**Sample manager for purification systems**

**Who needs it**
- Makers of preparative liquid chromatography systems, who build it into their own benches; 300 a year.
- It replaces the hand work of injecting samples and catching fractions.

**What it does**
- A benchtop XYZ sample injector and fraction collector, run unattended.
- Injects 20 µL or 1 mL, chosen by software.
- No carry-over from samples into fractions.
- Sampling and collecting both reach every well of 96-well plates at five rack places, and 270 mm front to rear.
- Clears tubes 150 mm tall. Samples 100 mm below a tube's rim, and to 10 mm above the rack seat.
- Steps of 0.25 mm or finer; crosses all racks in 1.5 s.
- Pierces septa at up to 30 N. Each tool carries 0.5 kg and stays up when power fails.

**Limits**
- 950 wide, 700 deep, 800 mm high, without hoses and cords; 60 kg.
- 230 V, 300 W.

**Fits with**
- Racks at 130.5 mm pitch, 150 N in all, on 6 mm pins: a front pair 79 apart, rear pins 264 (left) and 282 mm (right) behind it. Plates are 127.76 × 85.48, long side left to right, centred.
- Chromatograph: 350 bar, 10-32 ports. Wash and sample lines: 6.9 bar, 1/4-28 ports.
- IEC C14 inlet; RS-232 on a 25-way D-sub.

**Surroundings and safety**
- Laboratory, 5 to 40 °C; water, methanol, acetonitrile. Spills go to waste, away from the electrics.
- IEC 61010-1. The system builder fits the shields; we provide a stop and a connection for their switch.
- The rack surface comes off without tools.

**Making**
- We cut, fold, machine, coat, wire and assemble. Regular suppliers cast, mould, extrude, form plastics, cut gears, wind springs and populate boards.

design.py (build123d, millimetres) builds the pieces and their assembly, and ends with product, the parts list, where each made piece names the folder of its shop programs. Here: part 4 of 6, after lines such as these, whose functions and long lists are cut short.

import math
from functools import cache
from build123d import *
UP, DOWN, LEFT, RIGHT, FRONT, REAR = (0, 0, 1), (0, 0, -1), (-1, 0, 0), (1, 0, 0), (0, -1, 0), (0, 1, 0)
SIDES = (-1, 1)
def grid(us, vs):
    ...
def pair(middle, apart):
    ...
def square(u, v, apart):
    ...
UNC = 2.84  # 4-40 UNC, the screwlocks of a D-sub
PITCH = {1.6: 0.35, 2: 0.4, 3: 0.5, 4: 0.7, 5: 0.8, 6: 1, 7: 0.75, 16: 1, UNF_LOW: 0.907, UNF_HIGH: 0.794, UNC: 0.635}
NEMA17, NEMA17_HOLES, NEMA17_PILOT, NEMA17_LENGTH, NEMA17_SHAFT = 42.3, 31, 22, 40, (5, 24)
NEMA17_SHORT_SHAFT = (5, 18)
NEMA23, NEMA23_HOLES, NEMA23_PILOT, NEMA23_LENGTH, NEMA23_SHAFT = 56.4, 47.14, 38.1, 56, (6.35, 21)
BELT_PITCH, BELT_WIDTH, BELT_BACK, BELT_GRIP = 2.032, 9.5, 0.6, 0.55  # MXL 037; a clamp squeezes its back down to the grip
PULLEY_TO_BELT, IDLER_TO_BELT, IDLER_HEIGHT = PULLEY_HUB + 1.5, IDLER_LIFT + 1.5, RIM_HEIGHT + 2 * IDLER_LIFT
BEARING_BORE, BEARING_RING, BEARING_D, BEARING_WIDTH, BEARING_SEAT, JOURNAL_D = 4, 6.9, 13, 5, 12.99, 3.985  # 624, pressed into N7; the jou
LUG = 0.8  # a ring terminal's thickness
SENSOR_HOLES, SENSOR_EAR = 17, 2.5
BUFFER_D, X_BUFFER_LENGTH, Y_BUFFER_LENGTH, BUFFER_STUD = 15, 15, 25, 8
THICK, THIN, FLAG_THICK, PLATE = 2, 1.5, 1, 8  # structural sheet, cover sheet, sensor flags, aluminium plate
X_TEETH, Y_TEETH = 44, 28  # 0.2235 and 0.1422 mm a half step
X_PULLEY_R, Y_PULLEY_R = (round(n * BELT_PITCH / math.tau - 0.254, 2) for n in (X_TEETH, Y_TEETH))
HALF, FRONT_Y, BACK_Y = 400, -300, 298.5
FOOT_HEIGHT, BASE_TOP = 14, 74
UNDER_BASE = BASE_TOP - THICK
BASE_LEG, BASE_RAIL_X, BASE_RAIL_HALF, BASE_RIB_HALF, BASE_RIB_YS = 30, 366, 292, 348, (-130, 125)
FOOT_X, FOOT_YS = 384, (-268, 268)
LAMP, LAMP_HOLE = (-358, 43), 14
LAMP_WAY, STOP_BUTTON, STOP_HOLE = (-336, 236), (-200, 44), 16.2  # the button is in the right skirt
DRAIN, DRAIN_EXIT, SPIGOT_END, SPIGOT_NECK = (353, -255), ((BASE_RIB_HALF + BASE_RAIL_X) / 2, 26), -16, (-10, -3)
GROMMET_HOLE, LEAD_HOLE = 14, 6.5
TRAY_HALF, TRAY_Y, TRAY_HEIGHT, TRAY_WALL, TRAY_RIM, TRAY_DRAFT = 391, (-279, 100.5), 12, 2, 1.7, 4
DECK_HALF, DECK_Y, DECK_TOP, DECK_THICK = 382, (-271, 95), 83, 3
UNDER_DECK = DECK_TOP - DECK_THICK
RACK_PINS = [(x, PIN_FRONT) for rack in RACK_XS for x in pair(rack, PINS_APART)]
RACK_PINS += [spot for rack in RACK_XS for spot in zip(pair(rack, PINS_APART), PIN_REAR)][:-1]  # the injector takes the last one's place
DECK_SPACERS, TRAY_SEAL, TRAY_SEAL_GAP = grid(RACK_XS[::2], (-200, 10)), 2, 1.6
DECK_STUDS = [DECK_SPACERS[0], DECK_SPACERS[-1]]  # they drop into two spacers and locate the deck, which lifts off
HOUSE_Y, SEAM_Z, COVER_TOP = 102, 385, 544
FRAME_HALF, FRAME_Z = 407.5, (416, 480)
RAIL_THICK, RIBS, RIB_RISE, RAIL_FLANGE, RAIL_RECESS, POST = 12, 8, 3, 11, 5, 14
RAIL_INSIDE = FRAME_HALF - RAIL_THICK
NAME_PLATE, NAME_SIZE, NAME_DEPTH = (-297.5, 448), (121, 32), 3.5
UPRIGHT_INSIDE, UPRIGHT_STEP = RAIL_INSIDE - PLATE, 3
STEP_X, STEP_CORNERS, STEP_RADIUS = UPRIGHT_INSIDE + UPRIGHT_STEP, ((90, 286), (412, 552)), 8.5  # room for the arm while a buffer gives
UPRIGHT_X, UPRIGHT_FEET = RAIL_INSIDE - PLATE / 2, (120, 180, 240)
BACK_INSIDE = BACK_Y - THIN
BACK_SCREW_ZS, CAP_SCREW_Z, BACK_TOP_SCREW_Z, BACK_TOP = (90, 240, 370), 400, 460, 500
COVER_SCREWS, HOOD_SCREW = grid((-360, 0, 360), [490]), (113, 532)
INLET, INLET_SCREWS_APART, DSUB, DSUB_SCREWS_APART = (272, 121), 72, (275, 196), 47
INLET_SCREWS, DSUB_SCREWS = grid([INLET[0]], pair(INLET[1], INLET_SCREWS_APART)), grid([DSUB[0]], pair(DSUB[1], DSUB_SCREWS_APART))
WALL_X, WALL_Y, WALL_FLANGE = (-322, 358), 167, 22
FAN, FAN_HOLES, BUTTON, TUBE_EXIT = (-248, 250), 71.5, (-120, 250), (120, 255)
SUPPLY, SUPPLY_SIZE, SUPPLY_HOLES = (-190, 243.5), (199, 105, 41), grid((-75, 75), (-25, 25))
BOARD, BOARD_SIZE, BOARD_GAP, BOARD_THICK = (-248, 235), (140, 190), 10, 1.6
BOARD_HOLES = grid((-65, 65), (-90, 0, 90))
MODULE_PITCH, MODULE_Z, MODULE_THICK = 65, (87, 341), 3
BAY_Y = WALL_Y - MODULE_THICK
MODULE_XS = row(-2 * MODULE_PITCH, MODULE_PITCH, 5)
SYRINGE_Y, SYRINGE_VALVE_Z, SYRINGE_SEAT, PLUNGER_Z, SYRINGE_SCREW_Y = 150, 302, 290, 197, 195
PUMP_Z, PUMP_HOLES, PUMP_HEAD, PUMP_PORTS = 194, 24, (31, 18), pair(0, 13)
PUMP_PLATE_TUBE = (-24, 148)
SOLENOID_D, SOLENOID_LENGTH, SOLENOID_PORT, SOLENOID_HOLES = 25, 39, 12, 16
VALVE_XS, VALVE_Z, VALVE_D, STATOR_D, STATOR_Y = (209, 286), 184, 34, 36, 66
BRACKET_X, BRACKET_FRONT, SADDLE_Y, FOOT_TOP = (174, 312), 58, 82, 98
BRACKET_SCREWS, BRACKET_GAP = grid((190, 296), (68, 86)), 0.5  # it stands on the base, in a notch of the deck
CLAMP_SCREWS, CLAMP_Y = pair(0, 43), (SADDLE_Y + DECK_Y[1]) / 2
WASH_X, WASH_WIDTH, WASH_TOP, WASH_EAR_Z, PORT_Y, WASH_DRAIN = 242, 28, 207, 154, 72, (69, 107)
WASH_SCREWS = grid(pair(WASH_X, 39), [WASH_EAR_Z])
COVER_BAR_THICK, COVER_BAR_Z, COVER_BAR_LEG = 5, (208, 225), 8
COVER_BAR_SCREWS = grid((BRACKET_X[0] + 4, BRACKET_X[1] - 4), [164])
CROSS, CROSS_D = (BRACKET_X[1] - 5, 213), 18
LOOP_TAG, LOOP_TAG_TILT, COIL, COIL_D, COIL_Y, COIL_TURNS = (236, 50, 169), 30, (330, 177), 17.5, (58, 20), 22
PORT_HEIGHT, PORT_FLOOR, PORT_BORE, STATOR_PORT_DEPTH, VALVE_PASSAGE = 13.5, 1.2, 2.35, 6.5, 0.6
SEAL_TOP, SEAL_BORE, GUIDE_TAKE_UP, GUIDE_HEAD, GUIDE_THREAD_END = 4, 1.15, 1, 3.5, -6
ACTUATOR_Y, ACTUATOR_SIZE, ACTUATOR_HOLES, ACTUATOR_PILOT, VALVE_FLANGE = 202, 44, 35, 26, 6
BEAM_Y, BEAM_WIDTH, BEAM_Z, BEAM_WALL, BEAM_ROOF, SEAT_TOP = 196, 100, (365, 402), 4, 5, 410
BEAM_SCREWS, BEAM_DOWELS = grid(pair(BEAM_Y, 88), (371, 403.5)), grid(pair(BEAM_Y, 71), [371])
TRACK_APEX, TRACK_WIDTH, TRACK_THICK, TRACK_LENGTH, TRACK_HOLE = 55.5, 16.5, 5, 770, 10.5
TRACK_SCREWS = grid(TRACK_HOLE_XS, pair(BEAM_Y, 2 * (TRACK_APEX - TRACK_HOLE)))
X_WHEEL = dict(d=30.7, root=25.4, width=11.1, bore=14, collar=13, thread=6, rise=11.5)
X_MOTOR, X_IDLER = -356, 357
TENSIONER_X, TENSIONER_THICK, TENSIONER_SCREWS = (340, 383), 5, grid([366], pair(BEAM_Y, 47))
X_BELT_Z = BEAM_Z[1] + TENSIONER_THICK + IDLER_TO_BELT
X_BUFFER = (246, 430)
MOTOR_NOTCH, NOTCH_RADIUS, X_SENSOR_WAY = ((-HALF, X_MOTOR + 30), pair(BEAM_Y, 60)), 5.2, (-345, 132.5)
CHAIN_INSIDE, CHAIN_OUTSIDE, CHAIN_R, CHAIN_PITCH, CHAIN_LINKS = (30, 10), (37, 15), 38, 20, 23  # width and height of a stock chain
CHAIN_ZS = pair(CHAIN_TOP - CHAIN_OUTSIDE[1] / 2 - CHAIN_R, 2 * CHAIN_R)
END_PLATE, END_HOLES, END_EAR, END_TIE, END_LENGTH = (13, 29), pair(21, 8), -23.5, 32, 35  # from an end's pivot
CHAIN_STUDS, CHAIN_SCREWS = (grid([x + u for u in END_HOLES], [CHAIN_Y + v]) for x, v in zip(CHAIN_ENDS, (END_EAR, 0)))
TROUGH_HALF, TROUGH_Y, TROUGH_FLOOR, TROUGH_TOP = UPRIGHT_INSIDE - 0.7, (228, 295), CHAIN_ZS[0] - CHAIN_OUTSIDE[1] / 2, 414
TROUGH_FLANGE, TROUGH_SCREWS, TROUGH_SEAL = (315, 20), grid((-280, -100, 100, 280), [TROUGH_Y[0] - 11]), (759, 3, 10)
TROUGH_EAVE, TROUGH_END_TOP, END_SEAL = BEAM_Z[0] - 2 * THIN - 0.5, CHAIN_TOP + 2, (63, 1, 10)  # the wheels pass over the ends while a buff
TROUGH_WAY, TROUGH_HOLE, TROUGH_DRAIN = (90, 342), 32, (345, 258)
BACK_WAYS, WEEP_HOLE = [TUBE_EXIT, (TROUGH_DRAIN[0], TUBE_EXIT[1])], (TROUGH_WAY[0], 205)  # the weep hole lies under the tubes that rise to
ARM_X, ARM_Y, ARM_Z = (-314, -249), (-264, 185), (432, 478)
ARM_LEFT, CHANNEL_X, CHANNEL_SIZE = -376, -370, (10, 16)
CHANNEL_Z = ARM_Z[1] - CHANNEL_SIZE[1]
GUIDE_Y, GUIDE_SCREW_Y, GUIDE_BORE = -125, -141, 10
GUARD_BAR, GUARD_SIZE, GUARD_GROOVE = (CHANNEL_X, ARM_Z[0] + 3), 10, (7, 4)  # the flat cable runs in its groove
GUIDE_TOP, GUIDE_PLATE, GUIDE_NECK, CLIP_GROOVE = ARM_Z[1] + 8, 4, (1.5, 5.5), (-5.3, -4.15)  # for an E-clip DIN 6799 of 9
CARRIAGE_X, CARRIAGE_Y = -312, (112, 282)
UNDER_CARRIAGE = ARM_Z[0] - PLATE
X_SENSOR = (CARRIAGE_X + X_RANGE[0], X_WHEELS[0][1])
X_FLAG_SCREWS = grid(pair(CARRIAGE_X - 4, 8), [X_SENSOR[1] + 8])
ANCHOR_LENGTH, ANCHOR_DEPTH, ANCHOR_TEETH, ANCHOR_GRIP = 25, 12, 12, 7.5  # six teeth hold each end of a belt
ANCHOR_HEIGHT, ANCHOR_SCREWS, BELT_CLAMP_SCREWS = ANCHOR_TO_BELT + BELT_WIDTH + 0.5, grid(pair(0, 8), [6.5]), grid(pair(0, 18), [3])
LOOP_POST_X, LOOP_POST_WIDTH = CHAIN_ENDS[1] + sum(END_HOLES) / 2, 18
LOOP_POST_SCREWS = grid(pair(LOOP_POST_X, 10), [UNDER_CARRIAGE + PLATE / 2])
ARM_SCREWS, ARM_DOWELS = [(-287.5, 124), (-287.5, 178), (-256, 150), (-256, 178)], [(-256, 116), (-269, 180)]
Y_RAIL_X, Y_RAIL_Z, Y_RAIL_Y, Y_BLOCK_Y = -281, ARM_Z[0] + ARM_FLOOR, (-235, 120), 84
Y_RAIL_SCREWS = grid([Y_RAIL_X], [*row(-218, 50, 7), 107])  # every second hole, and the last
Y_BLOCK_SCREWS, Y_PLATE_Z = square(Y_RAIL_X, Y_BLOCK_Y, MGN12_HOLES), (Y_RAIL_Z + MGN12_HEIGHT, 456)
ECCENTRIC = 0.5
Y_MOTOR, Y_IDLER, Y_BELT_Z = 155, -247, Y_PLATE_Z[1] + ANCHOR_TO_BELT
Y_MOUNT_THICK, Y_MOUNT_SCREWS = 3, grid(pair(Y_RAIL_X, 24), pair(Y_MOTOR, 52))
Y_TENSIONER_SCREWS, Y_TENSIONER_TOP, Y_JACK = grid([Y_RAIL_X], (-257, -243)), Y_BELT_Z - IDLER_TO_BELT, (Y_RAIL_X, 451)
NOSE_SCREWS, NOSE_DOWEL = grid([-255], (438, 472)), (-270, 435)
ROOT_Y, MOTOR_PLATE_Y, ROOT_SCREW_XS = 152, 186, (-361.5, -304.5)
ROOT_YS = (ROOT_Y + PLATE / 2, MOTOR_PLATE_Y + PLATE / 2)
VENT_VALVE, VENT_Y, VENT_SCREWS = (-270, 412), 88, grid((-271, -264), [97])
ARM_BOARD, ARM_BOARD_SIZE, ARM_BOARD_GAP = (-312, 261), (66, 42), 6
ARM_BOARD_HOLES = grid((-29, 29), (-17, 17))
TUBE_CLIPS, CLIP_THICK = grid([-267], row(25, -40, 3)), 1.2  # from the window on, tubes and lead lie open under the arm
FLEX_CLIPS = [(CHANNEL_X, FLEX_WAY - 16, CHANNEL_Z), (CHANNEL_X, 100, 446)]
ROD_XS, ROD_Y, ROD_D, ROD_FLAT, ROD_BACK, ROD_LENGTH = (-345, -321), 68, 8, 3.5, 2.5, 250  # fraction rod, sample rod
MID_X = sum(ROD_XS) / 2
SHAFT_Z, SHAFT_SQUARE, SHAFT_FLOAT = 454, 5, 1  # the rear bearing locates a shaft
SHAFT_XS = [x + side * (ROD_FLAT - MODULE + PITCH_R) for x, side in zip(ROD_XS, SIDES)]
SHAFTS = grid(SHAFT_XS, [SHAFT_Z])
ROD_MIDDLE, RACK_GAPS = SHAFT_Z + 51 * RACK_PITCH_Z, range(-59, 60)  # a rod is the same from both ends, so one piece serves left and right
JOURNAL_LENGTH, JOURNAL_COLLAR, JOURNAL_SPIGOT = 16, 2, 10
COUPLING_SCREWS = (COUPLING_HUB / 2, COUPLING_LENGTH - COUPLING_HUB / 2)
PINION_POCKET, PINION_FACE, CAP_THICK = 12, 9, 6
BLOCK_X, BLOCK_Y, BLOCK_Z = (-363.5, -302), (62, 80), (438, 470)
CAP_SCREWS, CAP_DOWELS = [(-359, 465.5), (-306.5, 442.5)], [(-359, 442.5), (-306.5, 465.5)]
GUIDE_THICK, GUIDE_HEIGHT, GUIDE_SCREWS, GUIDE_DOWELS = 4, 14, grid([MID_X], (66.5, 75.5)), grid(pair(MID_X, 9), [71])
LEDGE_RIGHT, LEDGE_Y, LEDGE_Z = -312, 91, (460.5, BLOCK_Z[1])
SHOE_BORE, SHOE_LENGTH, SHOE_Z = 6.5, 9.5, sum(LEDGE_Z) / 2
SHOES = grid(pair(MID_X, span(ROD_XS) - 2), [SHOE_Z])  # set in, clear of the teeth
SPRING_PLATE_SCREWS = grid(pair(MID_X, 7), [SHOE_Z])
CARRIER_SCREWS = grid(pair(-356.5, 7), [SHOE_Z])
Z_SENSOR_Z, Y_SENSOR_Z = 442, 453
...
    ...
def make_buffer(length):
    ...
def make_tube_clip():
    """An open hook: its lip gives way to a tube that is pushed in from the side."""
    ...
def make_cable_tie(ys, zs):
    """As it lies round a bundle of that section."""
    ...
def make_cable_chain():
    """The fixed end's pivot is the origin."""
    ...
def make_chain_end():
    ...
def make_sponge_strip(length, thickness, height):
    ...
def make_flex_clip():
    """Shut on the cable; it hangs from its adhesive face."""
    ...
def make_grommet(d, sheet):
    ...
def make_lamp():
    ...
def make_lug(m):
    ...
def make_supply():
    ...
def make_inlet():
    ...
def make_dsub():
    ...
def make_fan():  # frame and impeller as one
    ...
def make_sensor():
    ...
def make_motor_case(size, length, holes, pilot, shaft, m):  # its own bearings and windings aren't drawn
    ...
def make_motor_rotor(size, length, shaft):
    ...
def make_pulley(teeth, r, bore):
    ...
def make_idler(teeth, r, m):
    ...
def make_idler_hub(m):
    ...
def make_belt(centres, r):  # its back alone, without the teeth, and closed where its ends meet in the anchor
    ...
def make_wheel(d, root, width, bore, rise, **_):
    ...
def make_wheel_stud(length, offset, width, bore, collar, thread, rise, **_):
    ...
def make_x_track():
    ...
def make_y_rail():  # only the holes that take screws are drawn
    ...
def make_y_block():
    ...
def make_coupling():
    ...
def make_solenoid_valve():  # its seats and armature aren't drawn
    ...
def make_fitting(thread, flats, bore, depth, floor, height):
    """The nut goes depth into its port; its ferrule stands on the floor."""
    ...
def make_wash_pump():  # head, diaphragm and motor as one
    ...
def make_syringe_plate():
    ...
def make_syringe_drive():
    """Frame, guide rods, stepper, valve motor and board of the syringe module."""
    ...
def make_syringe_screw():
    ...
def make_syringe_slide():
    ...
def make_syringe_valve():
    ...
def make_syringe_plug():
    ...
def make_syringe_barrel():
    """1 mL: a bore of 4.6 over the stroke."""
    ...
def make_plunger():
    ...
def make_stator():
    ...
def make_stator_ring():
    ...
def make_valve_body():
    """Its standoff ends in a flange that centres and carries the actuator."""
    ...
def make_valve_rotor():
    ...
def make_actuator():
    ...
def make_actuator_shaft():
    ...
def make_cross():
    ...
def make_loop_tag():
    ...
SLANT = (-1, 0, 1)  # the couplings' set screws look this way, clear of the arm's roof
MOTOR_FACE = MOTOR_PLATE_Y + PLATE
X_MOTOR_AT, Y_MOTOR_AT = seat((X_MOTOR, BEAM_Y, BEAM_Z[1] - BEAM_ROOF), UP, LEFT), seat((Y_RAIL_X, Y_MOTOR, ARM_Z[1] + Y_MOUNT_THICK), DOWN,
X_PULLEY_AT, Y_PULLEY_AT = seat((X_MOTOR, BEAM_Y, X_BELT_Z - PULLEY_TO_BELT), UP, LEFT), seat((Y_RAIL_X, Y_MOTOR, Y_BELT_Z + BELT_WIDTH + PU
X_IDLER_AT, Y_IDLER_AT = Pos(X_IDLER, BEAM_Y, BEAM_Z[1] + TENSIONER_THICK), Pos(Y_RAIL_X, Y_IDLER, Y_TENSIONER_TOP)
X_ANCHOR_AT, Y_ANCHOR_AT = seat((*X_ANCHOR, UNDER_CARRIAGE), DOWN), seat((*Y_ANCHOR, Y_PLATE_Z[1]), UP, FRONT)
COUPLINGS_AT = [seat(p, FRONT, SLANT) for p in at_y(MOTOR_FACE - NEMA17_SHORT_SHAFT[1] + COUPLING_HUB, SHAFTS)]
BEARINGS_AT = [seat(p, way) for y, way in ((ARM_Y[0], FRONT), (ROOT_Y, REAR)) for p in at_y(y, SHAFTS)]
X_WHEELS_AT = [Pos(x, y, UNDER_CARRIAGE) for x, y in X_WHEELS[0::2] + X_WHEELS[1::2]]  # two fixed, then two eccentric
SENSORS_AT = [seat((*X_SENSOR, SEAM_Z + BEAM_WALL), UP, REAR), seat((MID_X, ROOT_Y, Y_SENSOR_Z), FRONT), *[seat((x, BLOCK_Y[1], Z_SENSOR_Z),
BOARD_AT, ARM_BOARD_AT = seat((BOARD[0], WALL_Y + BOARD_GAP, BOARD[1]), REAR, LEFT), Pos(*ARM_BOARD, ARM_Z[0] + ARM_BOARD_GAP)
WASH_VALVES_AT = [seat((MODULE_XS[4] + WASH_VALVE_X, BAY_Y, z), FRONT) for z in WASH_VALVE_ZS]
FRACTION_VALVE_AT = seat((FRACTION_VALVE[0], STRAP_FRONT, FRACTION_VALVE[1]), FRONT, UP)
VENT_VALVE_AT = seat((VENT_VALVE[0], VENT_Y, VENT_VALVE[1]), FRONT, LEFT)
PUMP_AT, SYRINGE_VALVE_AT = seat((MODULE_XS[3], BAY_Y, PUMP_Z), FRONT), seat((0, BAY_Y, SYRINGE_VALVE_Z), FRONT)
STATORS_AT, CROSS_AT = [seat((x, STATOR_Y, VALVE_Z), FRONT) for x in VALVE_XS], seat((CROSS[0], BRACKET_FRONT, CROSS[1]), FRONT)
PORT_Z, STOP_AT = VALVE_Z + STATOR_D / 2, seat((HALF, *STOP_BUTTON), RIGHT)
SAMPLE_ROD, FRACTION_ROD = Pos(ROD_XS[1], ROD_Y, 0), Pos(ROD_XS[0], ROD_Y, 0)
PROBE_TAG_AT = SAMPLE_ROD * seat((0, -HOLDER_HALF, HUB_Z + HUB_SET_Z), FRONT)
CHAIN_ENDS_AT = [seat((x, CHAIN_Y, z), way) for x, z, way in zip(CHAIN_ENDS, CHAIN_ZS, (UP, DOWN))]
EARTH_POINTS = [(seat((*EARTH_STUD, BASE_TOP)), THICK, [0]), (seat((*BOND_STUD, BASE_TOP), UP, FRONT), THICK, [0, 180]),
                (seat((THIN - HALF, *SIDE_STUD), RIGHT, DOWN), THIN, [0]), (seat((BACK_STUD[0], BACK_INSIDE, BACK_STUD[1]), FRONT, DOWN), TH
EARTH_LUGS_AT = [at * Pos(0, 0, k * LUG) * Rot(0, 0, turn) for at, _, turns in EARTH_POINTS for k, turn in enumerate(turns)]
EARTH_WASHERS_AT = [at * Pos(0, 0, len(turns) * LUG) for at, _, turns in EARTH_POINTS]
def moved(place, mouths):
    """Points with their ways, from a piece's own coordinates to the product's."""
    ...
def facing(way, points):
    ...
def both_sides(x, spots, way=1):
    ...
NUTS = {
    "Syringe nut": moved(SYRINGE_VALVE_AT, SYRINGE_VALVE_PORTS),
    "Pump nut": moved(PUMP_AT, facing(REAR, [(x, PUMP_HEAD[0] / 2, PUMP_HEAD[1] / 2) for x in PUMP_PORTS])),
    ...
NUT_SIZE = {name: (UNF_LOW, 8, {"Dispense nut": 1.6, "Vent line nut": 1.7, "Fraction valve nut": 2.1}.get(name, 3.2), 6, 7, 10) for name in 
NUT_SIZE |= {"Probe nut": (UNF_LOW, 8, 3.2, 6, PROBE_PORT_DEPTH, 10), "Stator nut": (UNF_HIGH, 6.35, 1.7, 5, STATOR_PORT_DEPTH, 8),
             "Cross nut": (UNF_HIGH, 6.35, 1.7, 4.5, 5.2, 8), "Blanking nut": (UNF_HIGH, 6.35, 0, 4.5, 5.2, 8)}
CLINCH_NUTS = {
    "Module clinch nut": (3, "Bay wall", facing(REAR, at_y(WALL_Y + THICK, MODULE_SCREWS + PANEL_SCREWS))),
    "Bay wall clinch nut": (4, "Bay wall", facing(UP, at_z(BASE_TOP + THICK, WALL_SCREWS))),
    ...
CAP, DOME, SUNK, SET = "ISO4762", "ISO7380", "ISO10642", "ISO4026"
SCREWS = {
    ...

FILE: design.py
    "Clamp screw": (CAP, 3, 20, facing(UP, [(x + s, CLAMP_Y, VALVE_Z + 13.5) for x in VALVE_XS for s in CLAMP_SCREWS])),
    "Wash station screw": (CAP, 3, 20, facing(FRONT, at_y(PORT_Y - 0.5, WASH_SCREWS))),
    "Cover bar screw": (CAP, 3, 30, facing(FRONT, at_y(BRACKET_FRONT, COVER_BAR_SCREWS))),
    "Cross screw": (DOME, 3, 8, facing(REAR, at_y(BRACKET_FRONT + COVER_BAR_THICK, [CROSS]))),
    "Actuator screw": (CAP, 3, 12, facing(FRONT, at_y(ACTUATOR_Y - VALVE_FLANGE, [s for x in VALVE_XS for s in square(x, VALVE_Z, ACTUATOR_HOLES)]))),
    "Track screw": (CAP, 4, 12, facing(UP, at_z(SEAT_TOP + TRACK_THICK, TRACK_SCREWS))),
    "X motor screw": (CAP, 4, 10, facing(UP, at_z(BEAM_Z[1], square(X_MOTOR, BEAM_Y, NEMA23_HOLES)))),
    "X pulley screw": (SET, 3, 5, moved(X_PULLEY_AT, [((NEMA23_SHAFT[0] / 2 + 4.5, 0, 3), RIGHT)])),
    "X tensioner screw": (CAP, 4, 12, facing(UP, at_z(BEAM_Z[1] + TENSIONER_THICK + 0.8, TENSIONER_SCREWS))),
    "X jack screw": (DOME, 3, 20, [((RAIL_INSIDE, BEAM_Y, BEAM_Z[1] + TENSIONER_THICK / 2), RIGHT)]),
    "X idler screw": (DOME, 5, 18, moved(X_IDLER_AT, [((0, 0, IDLER_HEIGHT), UP)])),
    "X sensor screw": (CAP, 2, 6, moved(SENSORS_AT[0], facing(UP, at_z(SENSOR_EAR, grid(pair(0, SENSOR_HOLES), [0]))))),
    # on the arm
    "Arm screw": (CAP, 4, 10, facing(DOWN, at_z(UNDER_CARRIAGE + 4, ARM_SCREWS))),
    "Plate screw": (CAP, 4, 10, facing(DOWN, at_z(UNDER_CARRIAGE + 4, grid(ROOT_SCREW_XS, ROOT_YS)))),
    "Anchor screw": (CAP, 3, 12, [s for at in (X_ANCHOR_AT, Y_ANCHOR_AT) for s in moved(at, facing(UP, at_z(ANCHOR_GRIP, ANCHOR_SCREWS)))]),
    "X clamp screw": (DOME, 3, 8, moved(X_ANCHOR_AT, facing(FRONT, at_y(-BELT_GRIP - THICK, BELT_CLAMP_SCREWS)))),
    "X flag screw": (CAP, 2, 6, facing(DOWN, at_z(UNDER_CARRIAGE - 1, X_FLAG_SCREWS))),
    "Loop post screw": (DOME, 3, 8, facing(REAR, at_y(CARRIAGE_Y[1] + THICK, LOOP_POST_SCREWS))),
    "Chain screw": (SUNK, 3, 8, facing(DOWN, at_z(CHAIN_ZS[1] + CHAIN_INSIDE[1] / 2, CHAIN_SCREWS))),
    "Arm board screw": (DOME, 3, 12, moved(ARM_BOARD_AT, facing(UP, at_z(BOARD_THICK, ARM_BOARD_HOLES)))),
    "Y rail screw": (DOME, 4, 12, facing(DOWN, at_z(ARM_Z[0], Y_RAIL_SCREWS))),
    "Y motor screw": (CAP, 3, 8, facing(DOWN, at_z(ARM_Z[1], square(Y_RAIL_X, Y_MOTOR, NEMA17_HOLES)))),
    "Y mount screw": (DOME, 3, 8, facing(UP, at_z(ARM_Z[1] + Y_MOUNT_THICK, Y_MOUNT_SCREWS))),
    "Y pulley screw": (SET, 3, 5, moved(Y_PULLEY_AT, [((NEMA17_SHAFT[0] / 2 + 4.5, 0, 3), RIGHT)])),
    "Y tensioner screw": (DOME, 3, 12, facing(DOWN, at_z(ARM_Z[0], Y_TENSIONER_SCREWS))),
    "Y jack screw": (DOME, 3, 16, facing(FRONT, at_y(ARM_Y[0] - PLATE, [Y_JACK]))),
    "Y idler screw": (DOME, 3, 20, moved(Y_IDLER_AT, [((0, 0, IDLER_HEIGHT), UP)])),
    "Clip screw": (DOME, 3, 6, facing(DOWN, at_z(ARM_Z[0] - CLIP_THICK, TUBE_CLIPS))),
    "Y sensor screw": (CAP, 2, 6, moved(SENSORS_AT[1], facing(UP, at_z(SENSOR_EAR, grid(pair(0, SENSOR_HOLES), [0]))))),
    "Z motor screw": (CAP, 3, 12, facing(FRONT, at_y(MOTOR_PLATE_Y, [s for x, z in SHAFTS for s in square(x, z, NEMA17_HOLES)]))),
    "Nose screw": (DOME, 4, 16, facing(FRONT, at_y(ARM_Y[0] - PLATE, NOSE_SCREWS))),
    "Guard screw": (DOME, 3, 14, facing(FRONT, at_y(ARM_Y[0] - PLATE, [GUARD_BAR])) + facing(REAR, at_y(ROOT_Y + PLATE, [GUARD_BAR]))),
    "Channel screw": (DOME, 3, 8, facing(UP, at_z(CHANNEL_Z + THIN, grid([CHANNEL_X], (ARM_Y[0] - PLATE / 2, ROOT_YS[0]))))),
    "Guide post screw": (DOME, 3, 8, [((CHANNEL_X, GUIDE_SCREW_Y, CHANNEL_Z), DOWN)]),
    "Vent bracket screw": (DOME, 3, 8, facing(DOWN, at_z(ARM_Z[0] - THICK, VENT_SCREWS))),
    "Vent valve screw": (DOME, 3, 8, moved(VENT_VALVE_AT, facing(DOWN, at_z(-THICK, grid([0], pair(0, SOLENOID_HOLES)))))),
    "Coupling screw": (SET, 3, 5, [s for at in COUPLINGS_AT for s in moved(at, facing(RIGHT, [(7, 0, z) for z in COUPLING_SCREWS]))]),
    # on the Y carriage
    "Cap screw": (DOME, 3, 12, facing(FRONT, at_y(BLOCK_Y[0] - CAP_THICK, CAP_SCREWS))),
    "Guide screw": (DOME, 3, 10, facing(UP, at_z(BLOCK_Z[1] + GUIDE_THICK, GUIDE_SCREWS)) + facing(DOWN, at_z(BLOCK_Z[0] - GUIDE_THICK, GUIDE_SCREWS))),
    "Z sensor screw": (CAP, 2, 6, [s for at in SENSORS_AT[2:] for s in moved(at, facing(UP, at_z(SENSOR_EAR, grid(pair(0, SENSOR_HOLES), [0]))))]),
    "Y flag screw": (CAP, 2, 4, facing(REAR, at_y(BLOCK_Y[1] + 1, Y_FLAG_SCREWS))),
    "Y clamp screw": (DOME, 3, 8, moved(Y_ANCHOR_AT, facing(FRONT, at_y(-BELT_GRIP - THICK, BELT_CLAMP_SCREWS)))),
    "Y block screw": (SUNK, 3, 8, facing(UP, at_z(Y_PLATE_Z[1], Y_BLOCK_SCREWS))),
    "Spring plate screw": (DOME, 3, 12, facing(REAR, at_y(LEDGE_Y + THICK, SPRING_PLATE_SCREWS))),
    "Carrier screw": (CAP, 2, 5, facing(REAR, at_y(LEDGE_Y + FLAG_THICK, CARRIER_SCREWS))),
    # on the rods, the fraction rod's first
    "Rod screw": (SET, 3, 8, [((x + side * (ROD_FLAT - SET_SEAT + 8), ROD_Y, z), (side, 0, 0)) for x, side in zip(ROD_XS, SIDES) for z in (HOLDER_SET_Z, COLLAR_SET_Z)][:3]),
    "Collar screw": (SET, 3, 5, moved(SAMPLE_ROD, [((ROD_FLAT - SET_SEAT + 5, 0, COLLAR_SET_Z), RIGHT)])),
    "Z flag screw": (CAP, 2, 5, [s for at in (FRACTION_ROD, SAMPLE_ROD) for s in moved(at, facing(REAR, at_y(HOLDER_HALF + 1, Z_FLAG_HOLES)))]),
    "Hub screw": (SET, 3, 10, moved(SAMPLE_ROD, [((0, SET_SEAT + 0.02 - HUB_BORE / 2 - 10, HUB_Z + HUB_SET_Z), FRONT)])),
    "Strap screw": (DOME, 3, 10, facing(REAR, at_y(STRAP_FRONT + STRAP_THICK, VALVE_HOLDER_SCREWS))),
    "Fraction valve screw": (SUNK, 3, 10, moved(FRACTION_VALVE_AT, facing(DOWN, at_z(-STRAP_THICK, grid([0], pair(0, SOLENOID_HOLES)))))),
}


def screws(name):
    standard, m, length, spots = SCREWS[name]
    return [seat(point, way) * make_screw(standard, m, length) for point, way in spots]


def nuts(name):
    return [seat(point, way) * make_fitting(*NUT_SIZE[name]) for point, way in NUTS[name]]


def clinch_nuts(name):
    return [seat(point, way) * make_clinch_nut(CLINCH_NUTS[name][0]) for point, way in CLINCH_NUTS[name][2]]


def copies(piece, places):
    return [place * piece for place in places]


def spots(points, way=UP):
    return [seat(point, way) for point in points]


if __name__ == "__main__":
    size17, size23 = (NEMA17, NEMA17_LENGTH), (NEMA23, NEMA23_LENGTH)
    motor17, anchor = make_motor_case(*size17, NEMA17_HOLES, NEMA17_PILOT, NEMA17_SHAFT, 3), make_belt_anchor()
    solenoid, dowel, middle_z = make_solenoid_valve(), make_dowel(), sum(FRAME_Z) / 2
    assembly = Compound(children=[
        # base, tray and deck
        Location() * make_base(),  # Base-1
        *copies(make_base_rail(), [Pos(-BASE_RAIL_X, 0, FOOT_HEIGHT) * Rot(0, 0, 180), Pos(BASE_RAIL_X, 0, FOOT_HEIGHT)]),  # Base rail
        *copies(make_base_rib(), [Pos(0, y, FOOT_HEIGHT) * Rot(0, 0, 90) for y in BASE_RIB_YS]),  # Base rib
        *copies(make_foot_post(), spots(at_z(FOOT_HEIGHT + THICK, grid(pair(0, 2 * FOOT_X), FOOT_YS)))),  # Foot post
        *copies(make_foot(), spots(at_z(FOOT_HEIGHT, grid(pair(0, 2 * FOOT_X), FOOT_YS)))),  # Foot
        seat((LAMP[0], FRONT_Y, LAMP[1]), FRONT) * make_lamp(),  # Power lamp-1
        Pos(*LAMP_WAY, BASE_TOP) * make_grommet(GROMMET_HOLE, THICK),  # Base grommet-1
        seat((DRAIN_EXIT[0], BACK_Y, DRAIN_EXIT[1]), REAR) * make_grommet(GROMMET_HOLE, THICK),  # Drain grommet-1
        STOP_AT * make_stop_button(),  # Stop button-1
        seat((HALF - THICK, *STOP_BUTTON), LEFT) * make_nut(16),  # Stop nut-1
        *copies(make_stud(4, 10), [at * Pos(0, 0, -sheet) for at, sheet, _ in EARTH_POINTS]),  # Earth stud
        *copies(make_lug(4), EARTH_LUGS_AT),  # Earth lug
        *copies(make_ring(4.3, 8, 0.5), EARTH_WASHERS_AT),  # Earth washer
        *copies(make_nut(4), [at * Pos(0, 0, 0.5) for at in EARTH_WASHERS_AT]),  # Earth nut
        Pos(0, 0, BASE_TOP) * make_drip_tray(),  # Drip tray-1
        Pos(*DRAIN, BASE_TOP) * make_drain_spigot(),  # Drain spigot-1
        *copies(make_ring(8, 14, TRAY_SEAL), spots(at_z(BASE_TOP + TRAY_WALL - (TRAY_SEAL - TRAY_SEAL_GAP) / 2, DECK_SPACERS + BRACKET_SCREWS))),  # Tray seal
        *copies(make_deck_spacer(), spots(at_z(BASE_TOP, DECK_SPACERS))),  # Deck spacer
        *copies(make_bracket_spacer(), spots(at_z(BASE_TOP, BRACKET_SCREWS))),  # Bracket spacer
        Pos(0, 0, DECK_TOP) * make_deck(),  # Deck-1
        *copies(make_stud(4, 6), spots(at_z(DECK_TOP, DECK_STUDS), DOWN)),  # Deck stud
        *copies(make_nut(4), spots(at_z(UNDER_BASE, DECK_SPACERS), DOWN)),  # Deck nut
        *copies(make_rack_pin(), spots(at_z(DECK_TOP, RACK_PINS))),  # Rack pin
        *copies(make_nut(4), spots(at_z(UNDER_DECK, RACK_PINS), DOWN)),  # Pin nut
        # housing and frame
        Pos(-UPRIGHT_X, 0, 0) * make_left_upright(),  # Left upright-1
        Pos(UPRIGHT_X, 0, 0) * make_right_upright(),  # Right upright-1
        Pos(-HALF, 0, 0) * make_left_side(),  # Left side-1
        Pos(HALF, 0, 0) * make_right_side(),  # Right side-1
        *copies(make_beam_cap(), [Pos(-HALF, 0, CAP_SCREW_Z), Pos(HALF, 0, CAP_SCREW_Z) * Rot(0, 180, 0)]),  # Beam cap
        Location() * make_left_wall(),  # Left wall-1
        Location() * make_bay_wall(),  # Bay wall-1
        Location() * make_valve_panel(),  # Valve panel-1
        Pos(0, BACK_Y, 0) * make_back_panel(),  # Back panel-1
        *copies(make_ring(3.2, 7, 0.5), [seat(p, way) for p, way in both_sides(RAIL_INSIDE, [HOOD_SCREW])]),  # Standoff washer
        *copies(make_cover_standoff(), [seat(p, way) for p, way in both_sides(RAIL_INSIDE + 0.5, [HOOD_SCREW])]),  # Cover standoff
        Location() * make_top_cover(),  # Top cover-1
        Pos(0, FRONT_Y + RAIL_THICK, 0) * make_front_rail(),  # Front rail-1
        Pos(-RAIL_INSIDE, 0, 0) * make_left_rail(),  # Left rail-1
        Pos(RAIL_INSIDE, 0, 0) * make_right_rail(),  # Right rail-1
        *copies(make_corner_post(), [Pos(-FRAME_HALF, FRONT_Y, middle_z), Pos(FRAME_HALF, FRONT_Y, middle_z) * Rot(0, 0, 90)]),  # Corner post
        Pos(NAME_PLATE[0], FRONT_Y + NAME_DEPTH, NAME_PLATE[1]) * make_name_plate(),  # Name plate-1
        # electrics
        Pos(0, 0, BASE_TOP) * make_supply_plate(),  # Supply plate-1
        Pos(*SUPPLY, BASE_TOP + THICK) * make_supply(),  # Power supply-1
        seat((-HALF, *INLET), LEFT) * make_inlet(),  # Mains inlet-1
        seat((-HALF, *DSUB), LEFT) * make_dsub(),  # Serial socket-1
        *copies(make_screwlock(), spots(at_x(-HALF - 1, DSUB_SCREWS), LEFT)),  # Socket screw
        *copies(make_nut(UNC), spots(at_x(THIN - HALF, DSUB_SCREWS), RIGHT)),  # Socket nut
        seat((FAN[0], BACK_INSIDE, FAN[1]), FRONT) * make_fan(),  # Fan-1
        *copies(make_nut(4), spots(at_y(BACK_INSIDE - 25, square(*FAN, FAN_HOLES)), FRONT)),  # Fan nut
        seat((BUTTON[0], BACK_INSIDE, BUTTON[1]), REAR) * make_push_button(),  # Reference button-1
        seat((BUTTON[0], BACK_Y, BUTTON[1]), REAR) * make_nut(7),  # Button nut-1

        *copies(make_grommet(GROMMET_HOLE, THIN), spots(at_y(BACK_Y, BACK_WAYS), REAR)),  # Tube grommet
        *copies(make_ring(3, 4.2, BOARD_GAP), [BOARD_AT * Pos(u, v, -BOARD_GAP) for u, v in BOARD_HOLES]),  # Board standoff
        BOARD_AT * make_controller_board(),  # Controller board-1
        *copies(make_sensor(), SENSORS_AT),  # Home sensor
        *copies(make_ring(3.2, 6, ARM_BOARD_GAP), [ARM_BOARD_AT * Pos(u, v, -ARM_BOARD_GAP) for u, v in ARM_BOARD_HOLES]),  # Board spacer
        ARM_BOARD_AT * make_arm_board(),  # Arm board-1
        # pump bay
        *copies(make_blank_plate(), [Pos(x, WALL_Y, 0) for x in MODULE_XS[:2]]),  # Blank plate
        Pos(MODULE_XS[2], WALL_Y, 0) * make_syringe_plate(),  # Syringe plate-1
        Pos(MODULE_XS[3], WALL_Y, 0) * make_pump_plate(),  # Pump plate-1
        seat((MODULE_XS[3] + PUMP_PLATE_TUBE[0], BAY_Y, PUMP_PLATE_TUBE[1]), FRONT) * make_grommet(LEAD_HOLE, MODULE_THICK),  # Pump grommet-1
        Pos(MODULE_XS[4], WALL_Y, 0) * make_valve_plate(),  # Valve plate-1
        Location() * make_syringe_drive(),  # Syringe drive-1
        Pos(0, SYRINGE_SCREW_Y, 0) * make_syringe_screw(),  # Syringe lead screw-1
        Pos(0, 0, PLUNGER_Z) * make_syringe_slide(),  # Syringe slide-1
        SYRINGE_VALVE_AT * make_syringe_valve(),  # Syringe valve-1
        SYRINGE_VALVE_AT * make_syringe_plug(),  # Syringe valve plug-1
        Pos(0, SYRINGE_Y, SYRINGE_SEAT) * make_syringe_barrel(),  # Syringe barrel-1
        Pos(0, SYRINGE_Y, PLUNGER_Z) * make_plunger(),  # Plunger-1
        PUMP_AT * make_wash_pump(),  # Wash pump-1
        *copies(make_lock_nut(), spots(at_y(WALL_Y, square(MODULE_XS[3], PUMP_Z, PUMP_HOLES)), REAR)),  # Pump lock nut
        *copies(solenoid, WASH_VALVES_AT),  # Wash valve
        # injector
        Location() * make_injector_bracket(),  # Injector bracket-1
        *copies(make_stator(), STATORS_AT),  # Stator
        *copies(make_stator_ring(), spots(at_y(SADDLE_Y, grid(VALVE_XS, [VALVE_Z])), FRONT)),  # Stator ring
        *copies(make_valve_body(), spots(at_y(SADDLE_Y, grid(VALVE_XS, [VALVE_Z])), FRONT)),  # Valve body
        *copies(make_valve_rotor(), spots(at_y(SADDLE_Y, grid(VALVE_XS, [VALVE_Z])), FRONT)),  # Valve rotor
        *copies(make_valve_clamp(), [Pos(x, CLAMP_Y, VALVE_Z) for x in VALVE_XS]),  # Valve clamp
        *copies(make_port_body(), [Pos(x, PORT_Y, PORT_Z) for x in VALVE_XS]),  # Port body
        *copies(make_port_seal(), [Pos(x, PORT_Y, PORT_Z) for x in VALVE_XS]),  # Port seal
        *copies(make_probe_guide(), [Pos(x, PORT_Y, PORT_Z + PORT_HEIGHT + GUIDE_TAKE_UP) for x in VALVE_XS]),  # Probe guide
        Pos(WASH_X, 0, 0) * make_wash_station(),  # Wash station-1
        seat((WASH_X + WASH_WIDTH / 2, *WASH_DRAIN), RIGHT) * make_drain_barb(),  # Drain barb-1
        *copies(make_ring(3.2, 7, 0.5), spots(at_y(PORT_Y, WASH_SCREWS), FRONT)),  # Wash station washer
        Pos(0, BRACKET_FRONT, 0) * make_cover_bar(),  # Cover bar-1
        *copies(make_cover_spacer(), spots(at_y(SADDLE_Y, COVER_BAR_SCREWS), FRONT)),  # Cover spacer
        CROSS_AT * make_cross(),  # Inlet cross-1
        Pos(*LOOP_TAG) * Rot(0, -LOOP_TAG_TILT, 0) * make_loop_tag(),  # Loop tag-1
        *copies(make_actuator(), spots(at_y(ACTUATOR_Y, grid(VALVE_XS, [VALVE_Z])), FRONT)),  # Actuator
        *copies(make_actuator_shaft(), spots(at_y(ACTUATOR_Y, grid(VALVE_XS, [VALVE_Z])), FRONT)),  # Actuator shaft
        # X axis
        Location() * make_x_beam(),  # X beam-1
        Pos(*X_SENSOR_WAY, SEAM_Z + BEAM_WALL) * make_grommet(GROMMET_HOLE, BEAM_WALL),  # Lead grommet-1
        *copies(dowel, [seat(p, way) for p, way in both_sides(UPRIGHT_INSIDE - 6, BEAM_DOWELS)]),  # Beam dowel
        *copies(make_x_track(), [Pos(0, BEAM_Y, SEAT_TOP + TRACK_THICK / 2) * Rot(0, 0, turn) * Pos(0, -TRACK_APEX, 0) for turn in (0, 180)]),  # X track
        X_MOTOR_AT * make_motor_case(*size23, NEMA23_HOLES, NEMA23_PILOT, NEMA23_SHAFT, 4),  # X motor-1
        X_MOTOR_AT * make_motor_rotor(*size23, NEMA23_SHAFT),  # X rotor-1
        X_PULLEY_AT * make_pulley(X_TEETH, X_PULLEY_R, NEMA23_SHAFT[0]),  # X pulley-1
        Pos(0, 0, BEAM_Z[1]) * make_x_tensioner(),  # X tensioner-1
        *copies(make_ring(4.3, 9, 0.8), spots(at_z(BEAM_Z[1] + TENSIONER_THICK, TENSIONER_SCREWS))),  # Tensioner washer
        X_IDLER_AT * make_idler(X_TEETH, X_PULLEY_R, 5),  # X idler-1
        X_IDLER_AT * make_idler_hub(5),  # X idler hub-1
        Pos((X_MOTOR + X_IDLER) / 2, BEAM_Y, X_BELT_Z) * make_belt(X_IDLER - X_MOTOR, X_PULLEY_R),  # X belt-1
        *copies(make_buffer(X_BUFFER_LENGTH), [seat(p, way) for p, way in both_sides(STEP_X, [X_BUFFER], -1)]),  # X buffer
        Pos(0, 0, ARM_Z[0]) * make_x_carriage(),  # X carriage-1
        *copies(make_wheel(**X_WHEEL), X_WHEELS_AT),  # X wheel
        *copies(make_wheel_stud(7.5, 0, **X_WHEEL), X_WHEELS_AT[:2]),  # X stud
        *copies(make_wheel_stud(15, ECCENTRIC, **X_WHEEL), X_WHEELS_AT[2:]),  # X eccentric
        *copies(make_nut(6), [at * Pos(ECCENTRIC, 0, PLATE) for at in X_WHEELS_AT[2:]]),  # X wheel nut
        X_ANCHOR_AT * anchor,  # X belt anchor-1
        *copies(make_belt_clamp(), [at * seat((0, -BELT_GRIP, 0), FRONT) for at in (X_ANCHOR_AT, Y_ANCHOR_AT)]),  # Belt clamp
        seat((CARRIAGE_X - 4, X_SENSOR[1], UNDER_CARRIAGE), LEFT, FRONT) * Rot(180, 0, 0) * make_x_flag(),  # X flag-1
        # cable chain
        Location() * make_chain_trough(),  # Chain trough-1
        Pos(*TROUGH_DRAIN, TROUGH_FLOOR - THIN) * make_trough_spigot(),  # Trough spigot-1
        Pos(0, TROUGH_Y[1], TROUGH_TOP) * make_sponge_strip(*TROUGH_SEAL),  # Trough seal-1
        *copies(make_sponge_strip(*END_SEAL), [Pos(side * TROUGH_HALF, sum(TROUGH_Y) / 2, TROUGH_EAVE) * Rot(0, 0, -90 * side) for side in SIDES]),  # End seal
        seat((TROUGH_WAY[0], TROUGH_Y[0], TROUGH_WAY[1]), FRONT) * make_grommet(TROUGH_HOLE, THIN),  # Trough grommet-1
        *copies(make_stud(3, 8), spots(at_z(TROUGH_FLOOR - THIN, CHAIN_STUDS))),  # Chain stud
        *copies(make_nut(3), spots(at_z(CHAIN_ZS[0] - CHAIN_INSIDE[1] / 2, CHAIN_STUDS))),  # Chain nut
        CHAIN_ENDS_AT[0] * make_cable_chain(),  # Cable chain-1
        CHAIN_ENDS_AT[1] * make_chain_end(),  # Chain end-1
        *copies(make_cable_tie(pair(0, CHAIN_INSIDE[0]), (1.2 - CHAIN_OUTSIDE[1] / 2, 3)), [at * Pos(END_TIE, 0, 0) for at in CHAIN_ENDS_AT]),  # Chain tie
        Pos(LOOP_POST_X, 0, 0) * make_loop_post(),  # Loop post-1
        # arm
        Location() * make_arm_beam(),  # Arm beam-1
        *copies(make_tube_clip(), spots(at_z(ARM_Z[0], TUBE_CLIPS))),  # Tube clip
        *copies(dowel, spots(at_z(ARM_Z[0] - 5, ARM_DOWELS + grid([MID_X], ROOT_YS)))),  # Carriage dowel
        seat((NOSE_DOWEL[0], ARM_Y[0] + 6, NOSE_DOWEL[1]), FRONT) * dowel,  # Nose dowel-1
        Pos(Y_RAIL_X, 0, Y_RAIL_Z) * make_y_rail(),  # Y rail-1
        Pos(0, ARM_Y[0], 0) * make_nose_plate(),  # Nose plate-1
        Pos(0, ROOT_Y, 0) * make_root_plate(),  # Root plate-1
        Pos(0, MOTOR_PLATE_Y, 0) * make_motor_plate(),  # Motor plate-1
        *copies(make_buffer(Y_BUFFER_LENGTH), spots(at_y(ARM_Y[0], Y_BUFFERS[:1]), REAR) + spots(at_y(ROOT_Y, Y_BUFFERS[1:]), FRONT)),  # Y buffer
        Pos(CHANNEL_X, 0, CHANNEL_Z) * make_cable_channel(),  # Cable channel-1
        Pos(CHANNEL_X, 0, ARM_Z[0]) * make_guard_bar(),  # Guard bar-1
        *copies(make_flex_clip(), spots(FLEX_CLIPS)),  # Flex clip
        Pos(CHANNEL_X, GUIDE_Y, CHANNEL_Z + THIN) * make_guide_post(),  # Guide post-1
        Pos(CHANNEL_X, GUIDE_Y, GUIDE_TOP) * make_tube_guide(),  # Tube guide-1
        seat((CHANNEL_X, GUIDE_Y, GUIDE_TOP + CLIP_GROOVE[0]), UP, FRONT) * make_e_clip(),  # Guide clip-1
        Pos(0, 0, ARM_Z[1]) * make_y_motor_mount(),  # Y motor mount-1
        Y_MOTOR_AT * motor17,  # Y motor-1
        Y_MOTOR_AT * make_motor_rotor(*size17, NEMA17_SHAFT),  # Y rotor-1
        Y_PULLEY_AT * make_pulley(Y_TEETH, Y_PULLEY_R, NEMA17_SHAFT[0]),  # Y pulley-1
        Pos(Y_RAIL_X, 0, 0) * make_y_tensioner(),  # Y tensioner-1
        Y_IDLER_AT * make_idler(Y_TEETH, Y_PULLEY_R, 3),  # Y idler-1
        Y_IDLER_AT * make_idler_hub(3),  # Y idler hub-1
        Pos(Y_RAIL_X, (Y_MOTOR + Y_IDLER) / 2, Y_BELT_Z) * Rot(0, 0, 90) * make_belt(Y_MOTOR - Y_IDLER, Y_PULLEY_R),  # Y belt-1
        *copies(motor17, [seat(p, FRONT, LEFT) for p in at_y(MOTOR_FACE, SHAFTS)]),  # Z motor
        *copies(make_motor_rotor(*size17, NEMA17_SHORT_SHAFT), [seat(p, FRONT, SLANT) for p in at_y(MOTOR_FACE, SHAFTS)]),  # Z rotor
        *copies(make_coupling(), COUPLINGS_AT),  # Coupling
        *copies(make_square_shaft(), spots(at_y(ARM_Y[0] + SHAFT_FLOAT + JOURNAL_COLLAR, SHAFTS), REAR)),  # Square shaft
        *copies(make_shaft_journal(), [at * Pos(0, 0, -gap - JOURNAL_COLLAR) for at, gap in zip(BEARINGS_AT, (SHAFT_FLOAT, SHAFT_FLOAT, 0, 0))]),  # Shaft journal
        *copies(make_ring(BEARING_RING + 0.3, BEARING_D, BEARING_WIDTH), BEARINGS_AT),  # Outer ring
        *copies(make_ring(BEARING_BORE, BEARING_RING, BEARING_WIDTH), BEARINGS_AT),  # Inner ring
        Pos(VENT_VALVE[0], 0, 0) * make_vent_bracket(),  # Vent bracket-1
        VENT_VALVE_AT * solenoid,  # Vent valve-1
        # Y carriage and rods
        Location() * make_y_carriage(),  # Y carriage-1
        Pos(Y_RAIL_X, Y_BLOCK_Y, Y_RAIL_Z) * make_y_block(),  # Y block-1
        Y_ANCHOR_AT * anchor,  # Y belt anchor-1
        *copies(make_bush(), spots(at_y(BLOCK_Y[0], SHAFTS), REAR) + spots(at_y(BLOCK_Y[0] + PINION_POCKET, SHAFTS), FRONT)),  # Pinion bush
        Pos(0, BLOCK_Y[0], 0) * make_pinion_cap(),  # Pinion cap-1
        *copies(dowel, spots(at_y(BLOCK_Y[0] + 6, CAP_DOWELS), FRONT)),  # Cap dowel
        *copies(make_pinion(), [seat((x, ROD_Y, SHAFT_Z), REAR, (-side, 0, 0)) for x, side in zip(SHAFT_XS, SIDES)]),  # Pinion
        *copies(make_rod_guide(), [Pos(MID_X, 0, BLOCK_Z[1]), Pos(MID_X, 0, BLOCK_Z[0]) * Rot(0, 180, 0)]),  # Rod guide
        *copies(dowel, spots(at_z(BLOCK_Z[1] - 6, GUIDE_DOWELS)) + spots(at_z(BLOCK_Z[0] + 6, GUIDE_DOWELS), DOWN)),  # Guide dowel
        *copies(make_rod_shoe(), spots(at_y(ROD_Y + ROD_BACK, SHOES), REAR)),  # Rod shoe
        *copies(make_shoe_spring(), spots(at_y(LEDGE_Y, SHOES), FRONT)),  # Shoe spring
        seat((MID_X, LEDGE_Y, SHOE_Z), REAR) * make_spring_plate(),  # Spring plate-1
        Location() * make_flex_carrier(),  # Flex carrier-1
        Pos(MID_X, BLOCK_Y[1], Y_SENSOR_Z) * make_y_flag(),  # Y flag-1
        *copies(make_z_rod(), [seat((x, ROD_Y, ROD_MIDDLE), (0, 0, side), (side, 0, 0)) for x, side in zip(ROD_XS, SIDES)]),  # Z rod
        *copies(make_z_flag(), [at * Pos(0, HOLDER_HALF, (Z_FLAG_HOLES[0][1] + Z_FLAG_HOLES[1][1]) / 2) for at in (FRACTION_ROD, SAMPLE_ROD)]),  # Z flag
        FRACTION_ROD * make_valve_holder(),  # Valve holder-1
        Pos(0, STRAP_FRONT + STRAP_THICK, 0) * make_valve_strap(),  # Valve strap-1
        FRACTION_VALVE_AT * solenoid,  # Fraction valve-1
        FRACTION_ROD * Pos(0, 0, FRACTION_TIP) * make_dispense_tube(),  # Dispense tube-1
        FRACTION_ROD * Pos(0, 0, COLLAR_Z) * make_sleeve_holder(),  # Sleeve holder-1
        SAMPLE_ROD * Pos(0, 0, COLLAR_Z) * make_stop_collar(),  # Stop collar-1
        SAMPLE_ROD * make_insulation_block(),  # Insulation block-1
        SAMPLE_ROD * Pos(0, 0, HUB_Z + HUB_SEAT + GLAND[1] / 2) * make_o_ring(PROBE_RING),  # Probe ring-1
        PROBE_TAG_AT * make_lug(3),  # Probe tag-1
        PROBE_TAG_AT * Pos(0, 0, LUG) * make_nut(3),  # Tag nut-1
        SAMPLE_ROD * Pos(0, 0, HUB_Z) * make_probe_hub(),  # Probe hub-1
        SAMPLE_ROD * seat((VENT_STUB[0], 0, HUB_Z + VENT_STUB_Z), RIGHT) * make_vent_stub(),  # Vent stub-1
        SAMPLE_ROD * Pos(0, 0, PROBE_TIP) * make_probe_needle(),  # Probe needle-1
        SAMPLE_ROD * Pos(0, 0, PROBE_TIP + SLEEVE_SHORT) * make_probe_sleeve(),  # Probe sleeve-1
        # tube nuts
        *nuts("Syringe nut"),  # Syringe nut
        *nuts("Pump nut"),  # Pump nut
        *nuts("Wash valve nut"),  # Wash valve nut
        *nuts("Vent valve nut"),  # Vent valve nut
        *nuts("Vent line nut"),  # Vent line nut
        *nuts("Fraction valve nut"),  # Fraction valve nut
        *nuts("Dispense nut"),  # Dispense nut
        *nuts("Probe nut"),  # Probe nut
        *nuts("Stator nut"),  # Stator nut
        *nuts("Cross nut"),  # Cross nut
        *nuts("Blanking nut"),  # Blanking nut
        # clinch nuts
        *clinch_nuts("Module clinch nut"),  # Module clinch nut
        *clinch_nuts("Bay wall clinch nut"),  # Bay wall clinch nut
        *clinch_nuts("Left wall clinch nut"),  # Left wall clinch nut
        *clinch_nuts("Cover clinch nut"),  # Cover clinch nut
        *clinch_nuts("Inlet clinch nut"),  # Inlet clinch nut
        *clinch_nuts("Supply clinch nut"),  # Supply clinch nut
        *clinch_nuts("Post clinch nut"),  # Post clinch nut
        # screws
        *screws("Upright screw"),  # Upright screw
        *screws("Wall foot screw"),  # Wall foot screw
        *screws("Wall head screw"),  # Wall head screw
        *screws("Trough screw"),  # Trough screw
        *screws("Supply screw"),  # Supply screw
        *screws("Supply plate screw"),  # Supply plate screw
        *screws("Left wall foot screw"),  # Left wall foot screw
        *screws("Left wall head screw"),  # Left wall head screw
        *screws("Beam screw"),  # Beam screw
        *screws("Rail screw"),  # Rail screw
        *screws("Rail face screw"),  # Rail face screw
        *screws("Post side screw"),  # Post side screw
        *screws("Post front screw"),  # Post front screw
        *screws("Name plate screw"),  # Name plate screw
        *screws("Back screw"),  # Back screw
        *screws("Back top screw"),  # Back top screw
        *screws("Cover screw"),  # Cover screw
        *screws("Hood screw"),  # Hood screw
        *screws("Fan screw"),  # Fan screw
        *screws("Inlet screw"),  # Inlet screw
        *screws("Board screw"),  # Board screw
        *screws("Module screw"),  # Module screw
        *screws("Panel screw"),  # Panel screw
        *screws("Pump screw"),  # Pump screw
        *screws("Wash valve screw"),  # Wash valve screw
        *screws("Syringe valve screw"),  # Syringe valve screw
        *screws("Plunger screw"),  # Plunger screw
        *screws("Bracket screw"),  # Bracket screw
        *screws("Stator screw"),  # Stator screw
        *screws("Clamp screw"),  # Clamp screw
        *screws("Wash station screw"),  # Wash station screw
        *screws("Cover bar screw"),  # Cover bar screw
        *screws("Cross screw"),  # Cross screw
        *screws("Actuator screw"),  # Actuator screw
        *screws("Track screw"),  # Track screw
        *screws("X motor screw"),  # X motor screw
        *screws("X pulley screw"),  # X pulley screw
        *screws("X tensioner screw"),  # X tensioner screw
        *screws("X jack screw"),  # X jack screw
        *screws("X idler screw"),  # X idler screw
        *screws("X sensor screw"),  # X sensor screw
        *screws("Arm screw"),  # Arm screw
        *screws("Plate screw"),  # Plate screw
        *screws("Anchor screw"),  # Anchor screw
        *screws("X clamp screw"),  # X clamp screw
        *screws("X flag screw"),  # X flag screw
        *screws("Loop post screw"),  # Loop post screw
        *screws("Chain screw"),  # Chain screw
        *screws("Arm board screw"),  # Arm board screw
        *screws("Y rail screw"),  # Y rail screw
        *screws("Y motor screw"),  # Y motor screw
        *screws("Y mount screw"),  # Y mount screw
        *screws("Y pulley screw"),  # Y pulley screw
        *screws("Y tensioner screw"),  # Y tensioner screw
        *screws("Y idler screw"),  # Y idler screw
        *screws("Y jack screw"),  # Y jack screw
        *screws("Clip screw"),  # Clip screw
        *screws("Y sensor screw"),  # Y sensor screw
        *screws("Z motor screw"),  # Z motor screw
        *screws("Nose screw"),  # Nose screw
        *screws("Guard screw"),  # Guard screw
        *screws("Channel screw"),  # Channel screw
        *screws("Guide post screw"),  # Guide post screw
        *screws("Vent bracket screw"),  # Vent bracket screw
        *screws("Vent valve screw"),  # Vent valve screw
        *screws("Coupling screw"),  # Coupling screw
        *screws("Cap screw"),  # Cap screw
        *screws("Guide screw"),  # Guide screw
        *screws("Z sensor screw"),  # Z sensor screw
        *screws("Y flag screw"),  # Y flag screw
        *screws("Y clamp screw"),  # Y clamp screw
        *screws("Y block screw"),  # Y block screw
        *screws("Spring plate screw"),  # Spring plate screw
        *screws("Carrier screw"),  # Carrier screw
        *screws("Rod screw"),  # Rod screw
        *screws("Collar screw"),  # Collar screw
        *screws("Z flag screw"),  # Z flag screw
        *screws("Hub screw"),  # Hub screw
        *screws("Strap screw"),  # Strap screw
        *screws("Fraction valve screw"),  # Fraction valve screw
    ])

    # ============================================================ product
    PLACES = NUTS | {name: entry[-1] for name, entry in (SCREWS | CLINCH_NUTS).items()}

    def n(name, *numbers):
        return [f"{name}-{k}" for k in numbers]

    def every(name, count=0):
        return n(name, *range(1, 1 + (count or len(PLACES[name]))))

    def all_of(*names):
        return [copy for name in names for copy in every(name)]

    def one(*names):
        return [f"{name}-1" for name in names]

    def made(name, material, finish, **more):
        return {name: {"folder": name.lower().replace(" ", "_"), "material": material, "finish": finish, **more}}

    def bought(name, what, finish, material, grams, threads=()):
        return {name: {"bought": what, "finish": finish, "material": material, "grams": grams, **({"threads": list(threads)} if threads else {})}}

    def thread(d, point, way, depth, male=False):
        """From point, depth against way."""
        return {"male": male, "d": d, "pitch": PITCH[d], "from": list(point), "to": [round(p - depth * w, 3) for p, w in zip(point, way)]}

    def female(d, mouths, depth):
        return [thread(d, point, way, depth) for point, way in mouths]

    BEIGE, BLACK, BRIGHT, WHITE = "#cbc4ae paint", "#141414 paint", "stainless steel", "#e6e6e4 plastic"
    BLACK_ANODISED, GREY_ANODISED = "black anodised aluminium", "dark grey anodised aluminium"
    STEEL, EXTRUDED, ALUMINIUM, SHEET_ALUMINIUM = "steel DC01", "aluminium 6063-T6", "aluminium 6061-T6", "aluminium 5052-H32"
    STAINLESS, FREE_STAINLESS, ACETAL = "stainless steel 304", "stainless steel 303", "acetal (POM)"
    SEAL_RUBBER = "rubber EPDM"  # bears water, methanol and acetonitrile
    pieces = {}
    for names, material, finish in (
        (("Base", "Base rail", "Base rib", "Left side", "Right side", "Beam cap", "Left wall", "Bay wall", "Valve panel", "Back panel", "Top cover"), STEEL, BEIGE),
        (("Supply plate",), STEEL, "zinc steel"),
        (("Foot post",), "mild steel S235", BEIGE),
        (("Front rail", "Left rail", "Right rail", "Corner post"), EXTRUDED, BEIGE),
        (("X beam", "Cable channel"), EXTRUDED, BLACK_ANODISED),
        (("Arm beam",), EXTRUDED, GREY_ANODISED),
        (("Blank plate", "Pump plate", "Valve plate"), SHEET_ALUMINIUM, BLACK),
        (("Name plate",), SHEET_ALUMINIUM, "aluminium"),
        (("Vent bracket", "Valve strap", "Loop post", "Y motor mount", "Chain trough"), SHEET_ALUMINIUM, "aluminium"),
        (("X carriage", "Nose plate", "Root plate", "Motor plate", "Y carriage", "Pinion cap", "Guide post", "Guard bar"), ALUMINIUM, BLACK_ANODISED),
        (("Left upright", "Right upright", "X tensioner", "X belt anchor", "Y tensioner", "Valve holder", "Stop collar"), ALUMINIUM, "aluminium"),
        (("Injector bracket", "Cover bar", "Cover spacer", "Valve clamp", "Trough spigot"), ALUMINIUM, "aluminium"),
        (("Deck", "Belt clamp", "Spring plate", "Shoe spring", "X flag", "Y flag", "Z flag", "Flex carrier"), STAINLESS, BRIGHT),
        (("Rack pin", "Deck spacer", "Bracket spacer", "Square shaft", "Shaft journal", "Z rod", "Tube guide"), FREE_STAINLESS, BRIGHT),
        (("Port body", "Probe guide", "Probe hub", "Probe needle", "Probe sleeve", "Vent stub", "Dispense tube"), "stainless steel 316", BRIGHT),
        (("Rod guide", "Rod shoe"), ACETAL, WHITE),
        (("Pinion",), "brass C360", "brass"),
        (("Insulation block",), "PPS-GF40", "#b9a583 plastic"),  # inert to acids and solvents
        (("Sleeve holder",), ACETAL, "black plastic"),
        (("Drip tray", "Drain spigot", "Wash station", "Drain barb"), "PP", WHITE),
        (("Port seal",), "PTFE", WHITE),
        (("Controller board", "Arm board"), "FR4", "green plastic"),
    ):
        for name in names:
            pieces |= made(name, material, finish)
    pieces["Y belt anchor"] = pieces["X belt anchor"]
    pieces["Probe sleeve"]["set"] = True  # swaged onto the needle
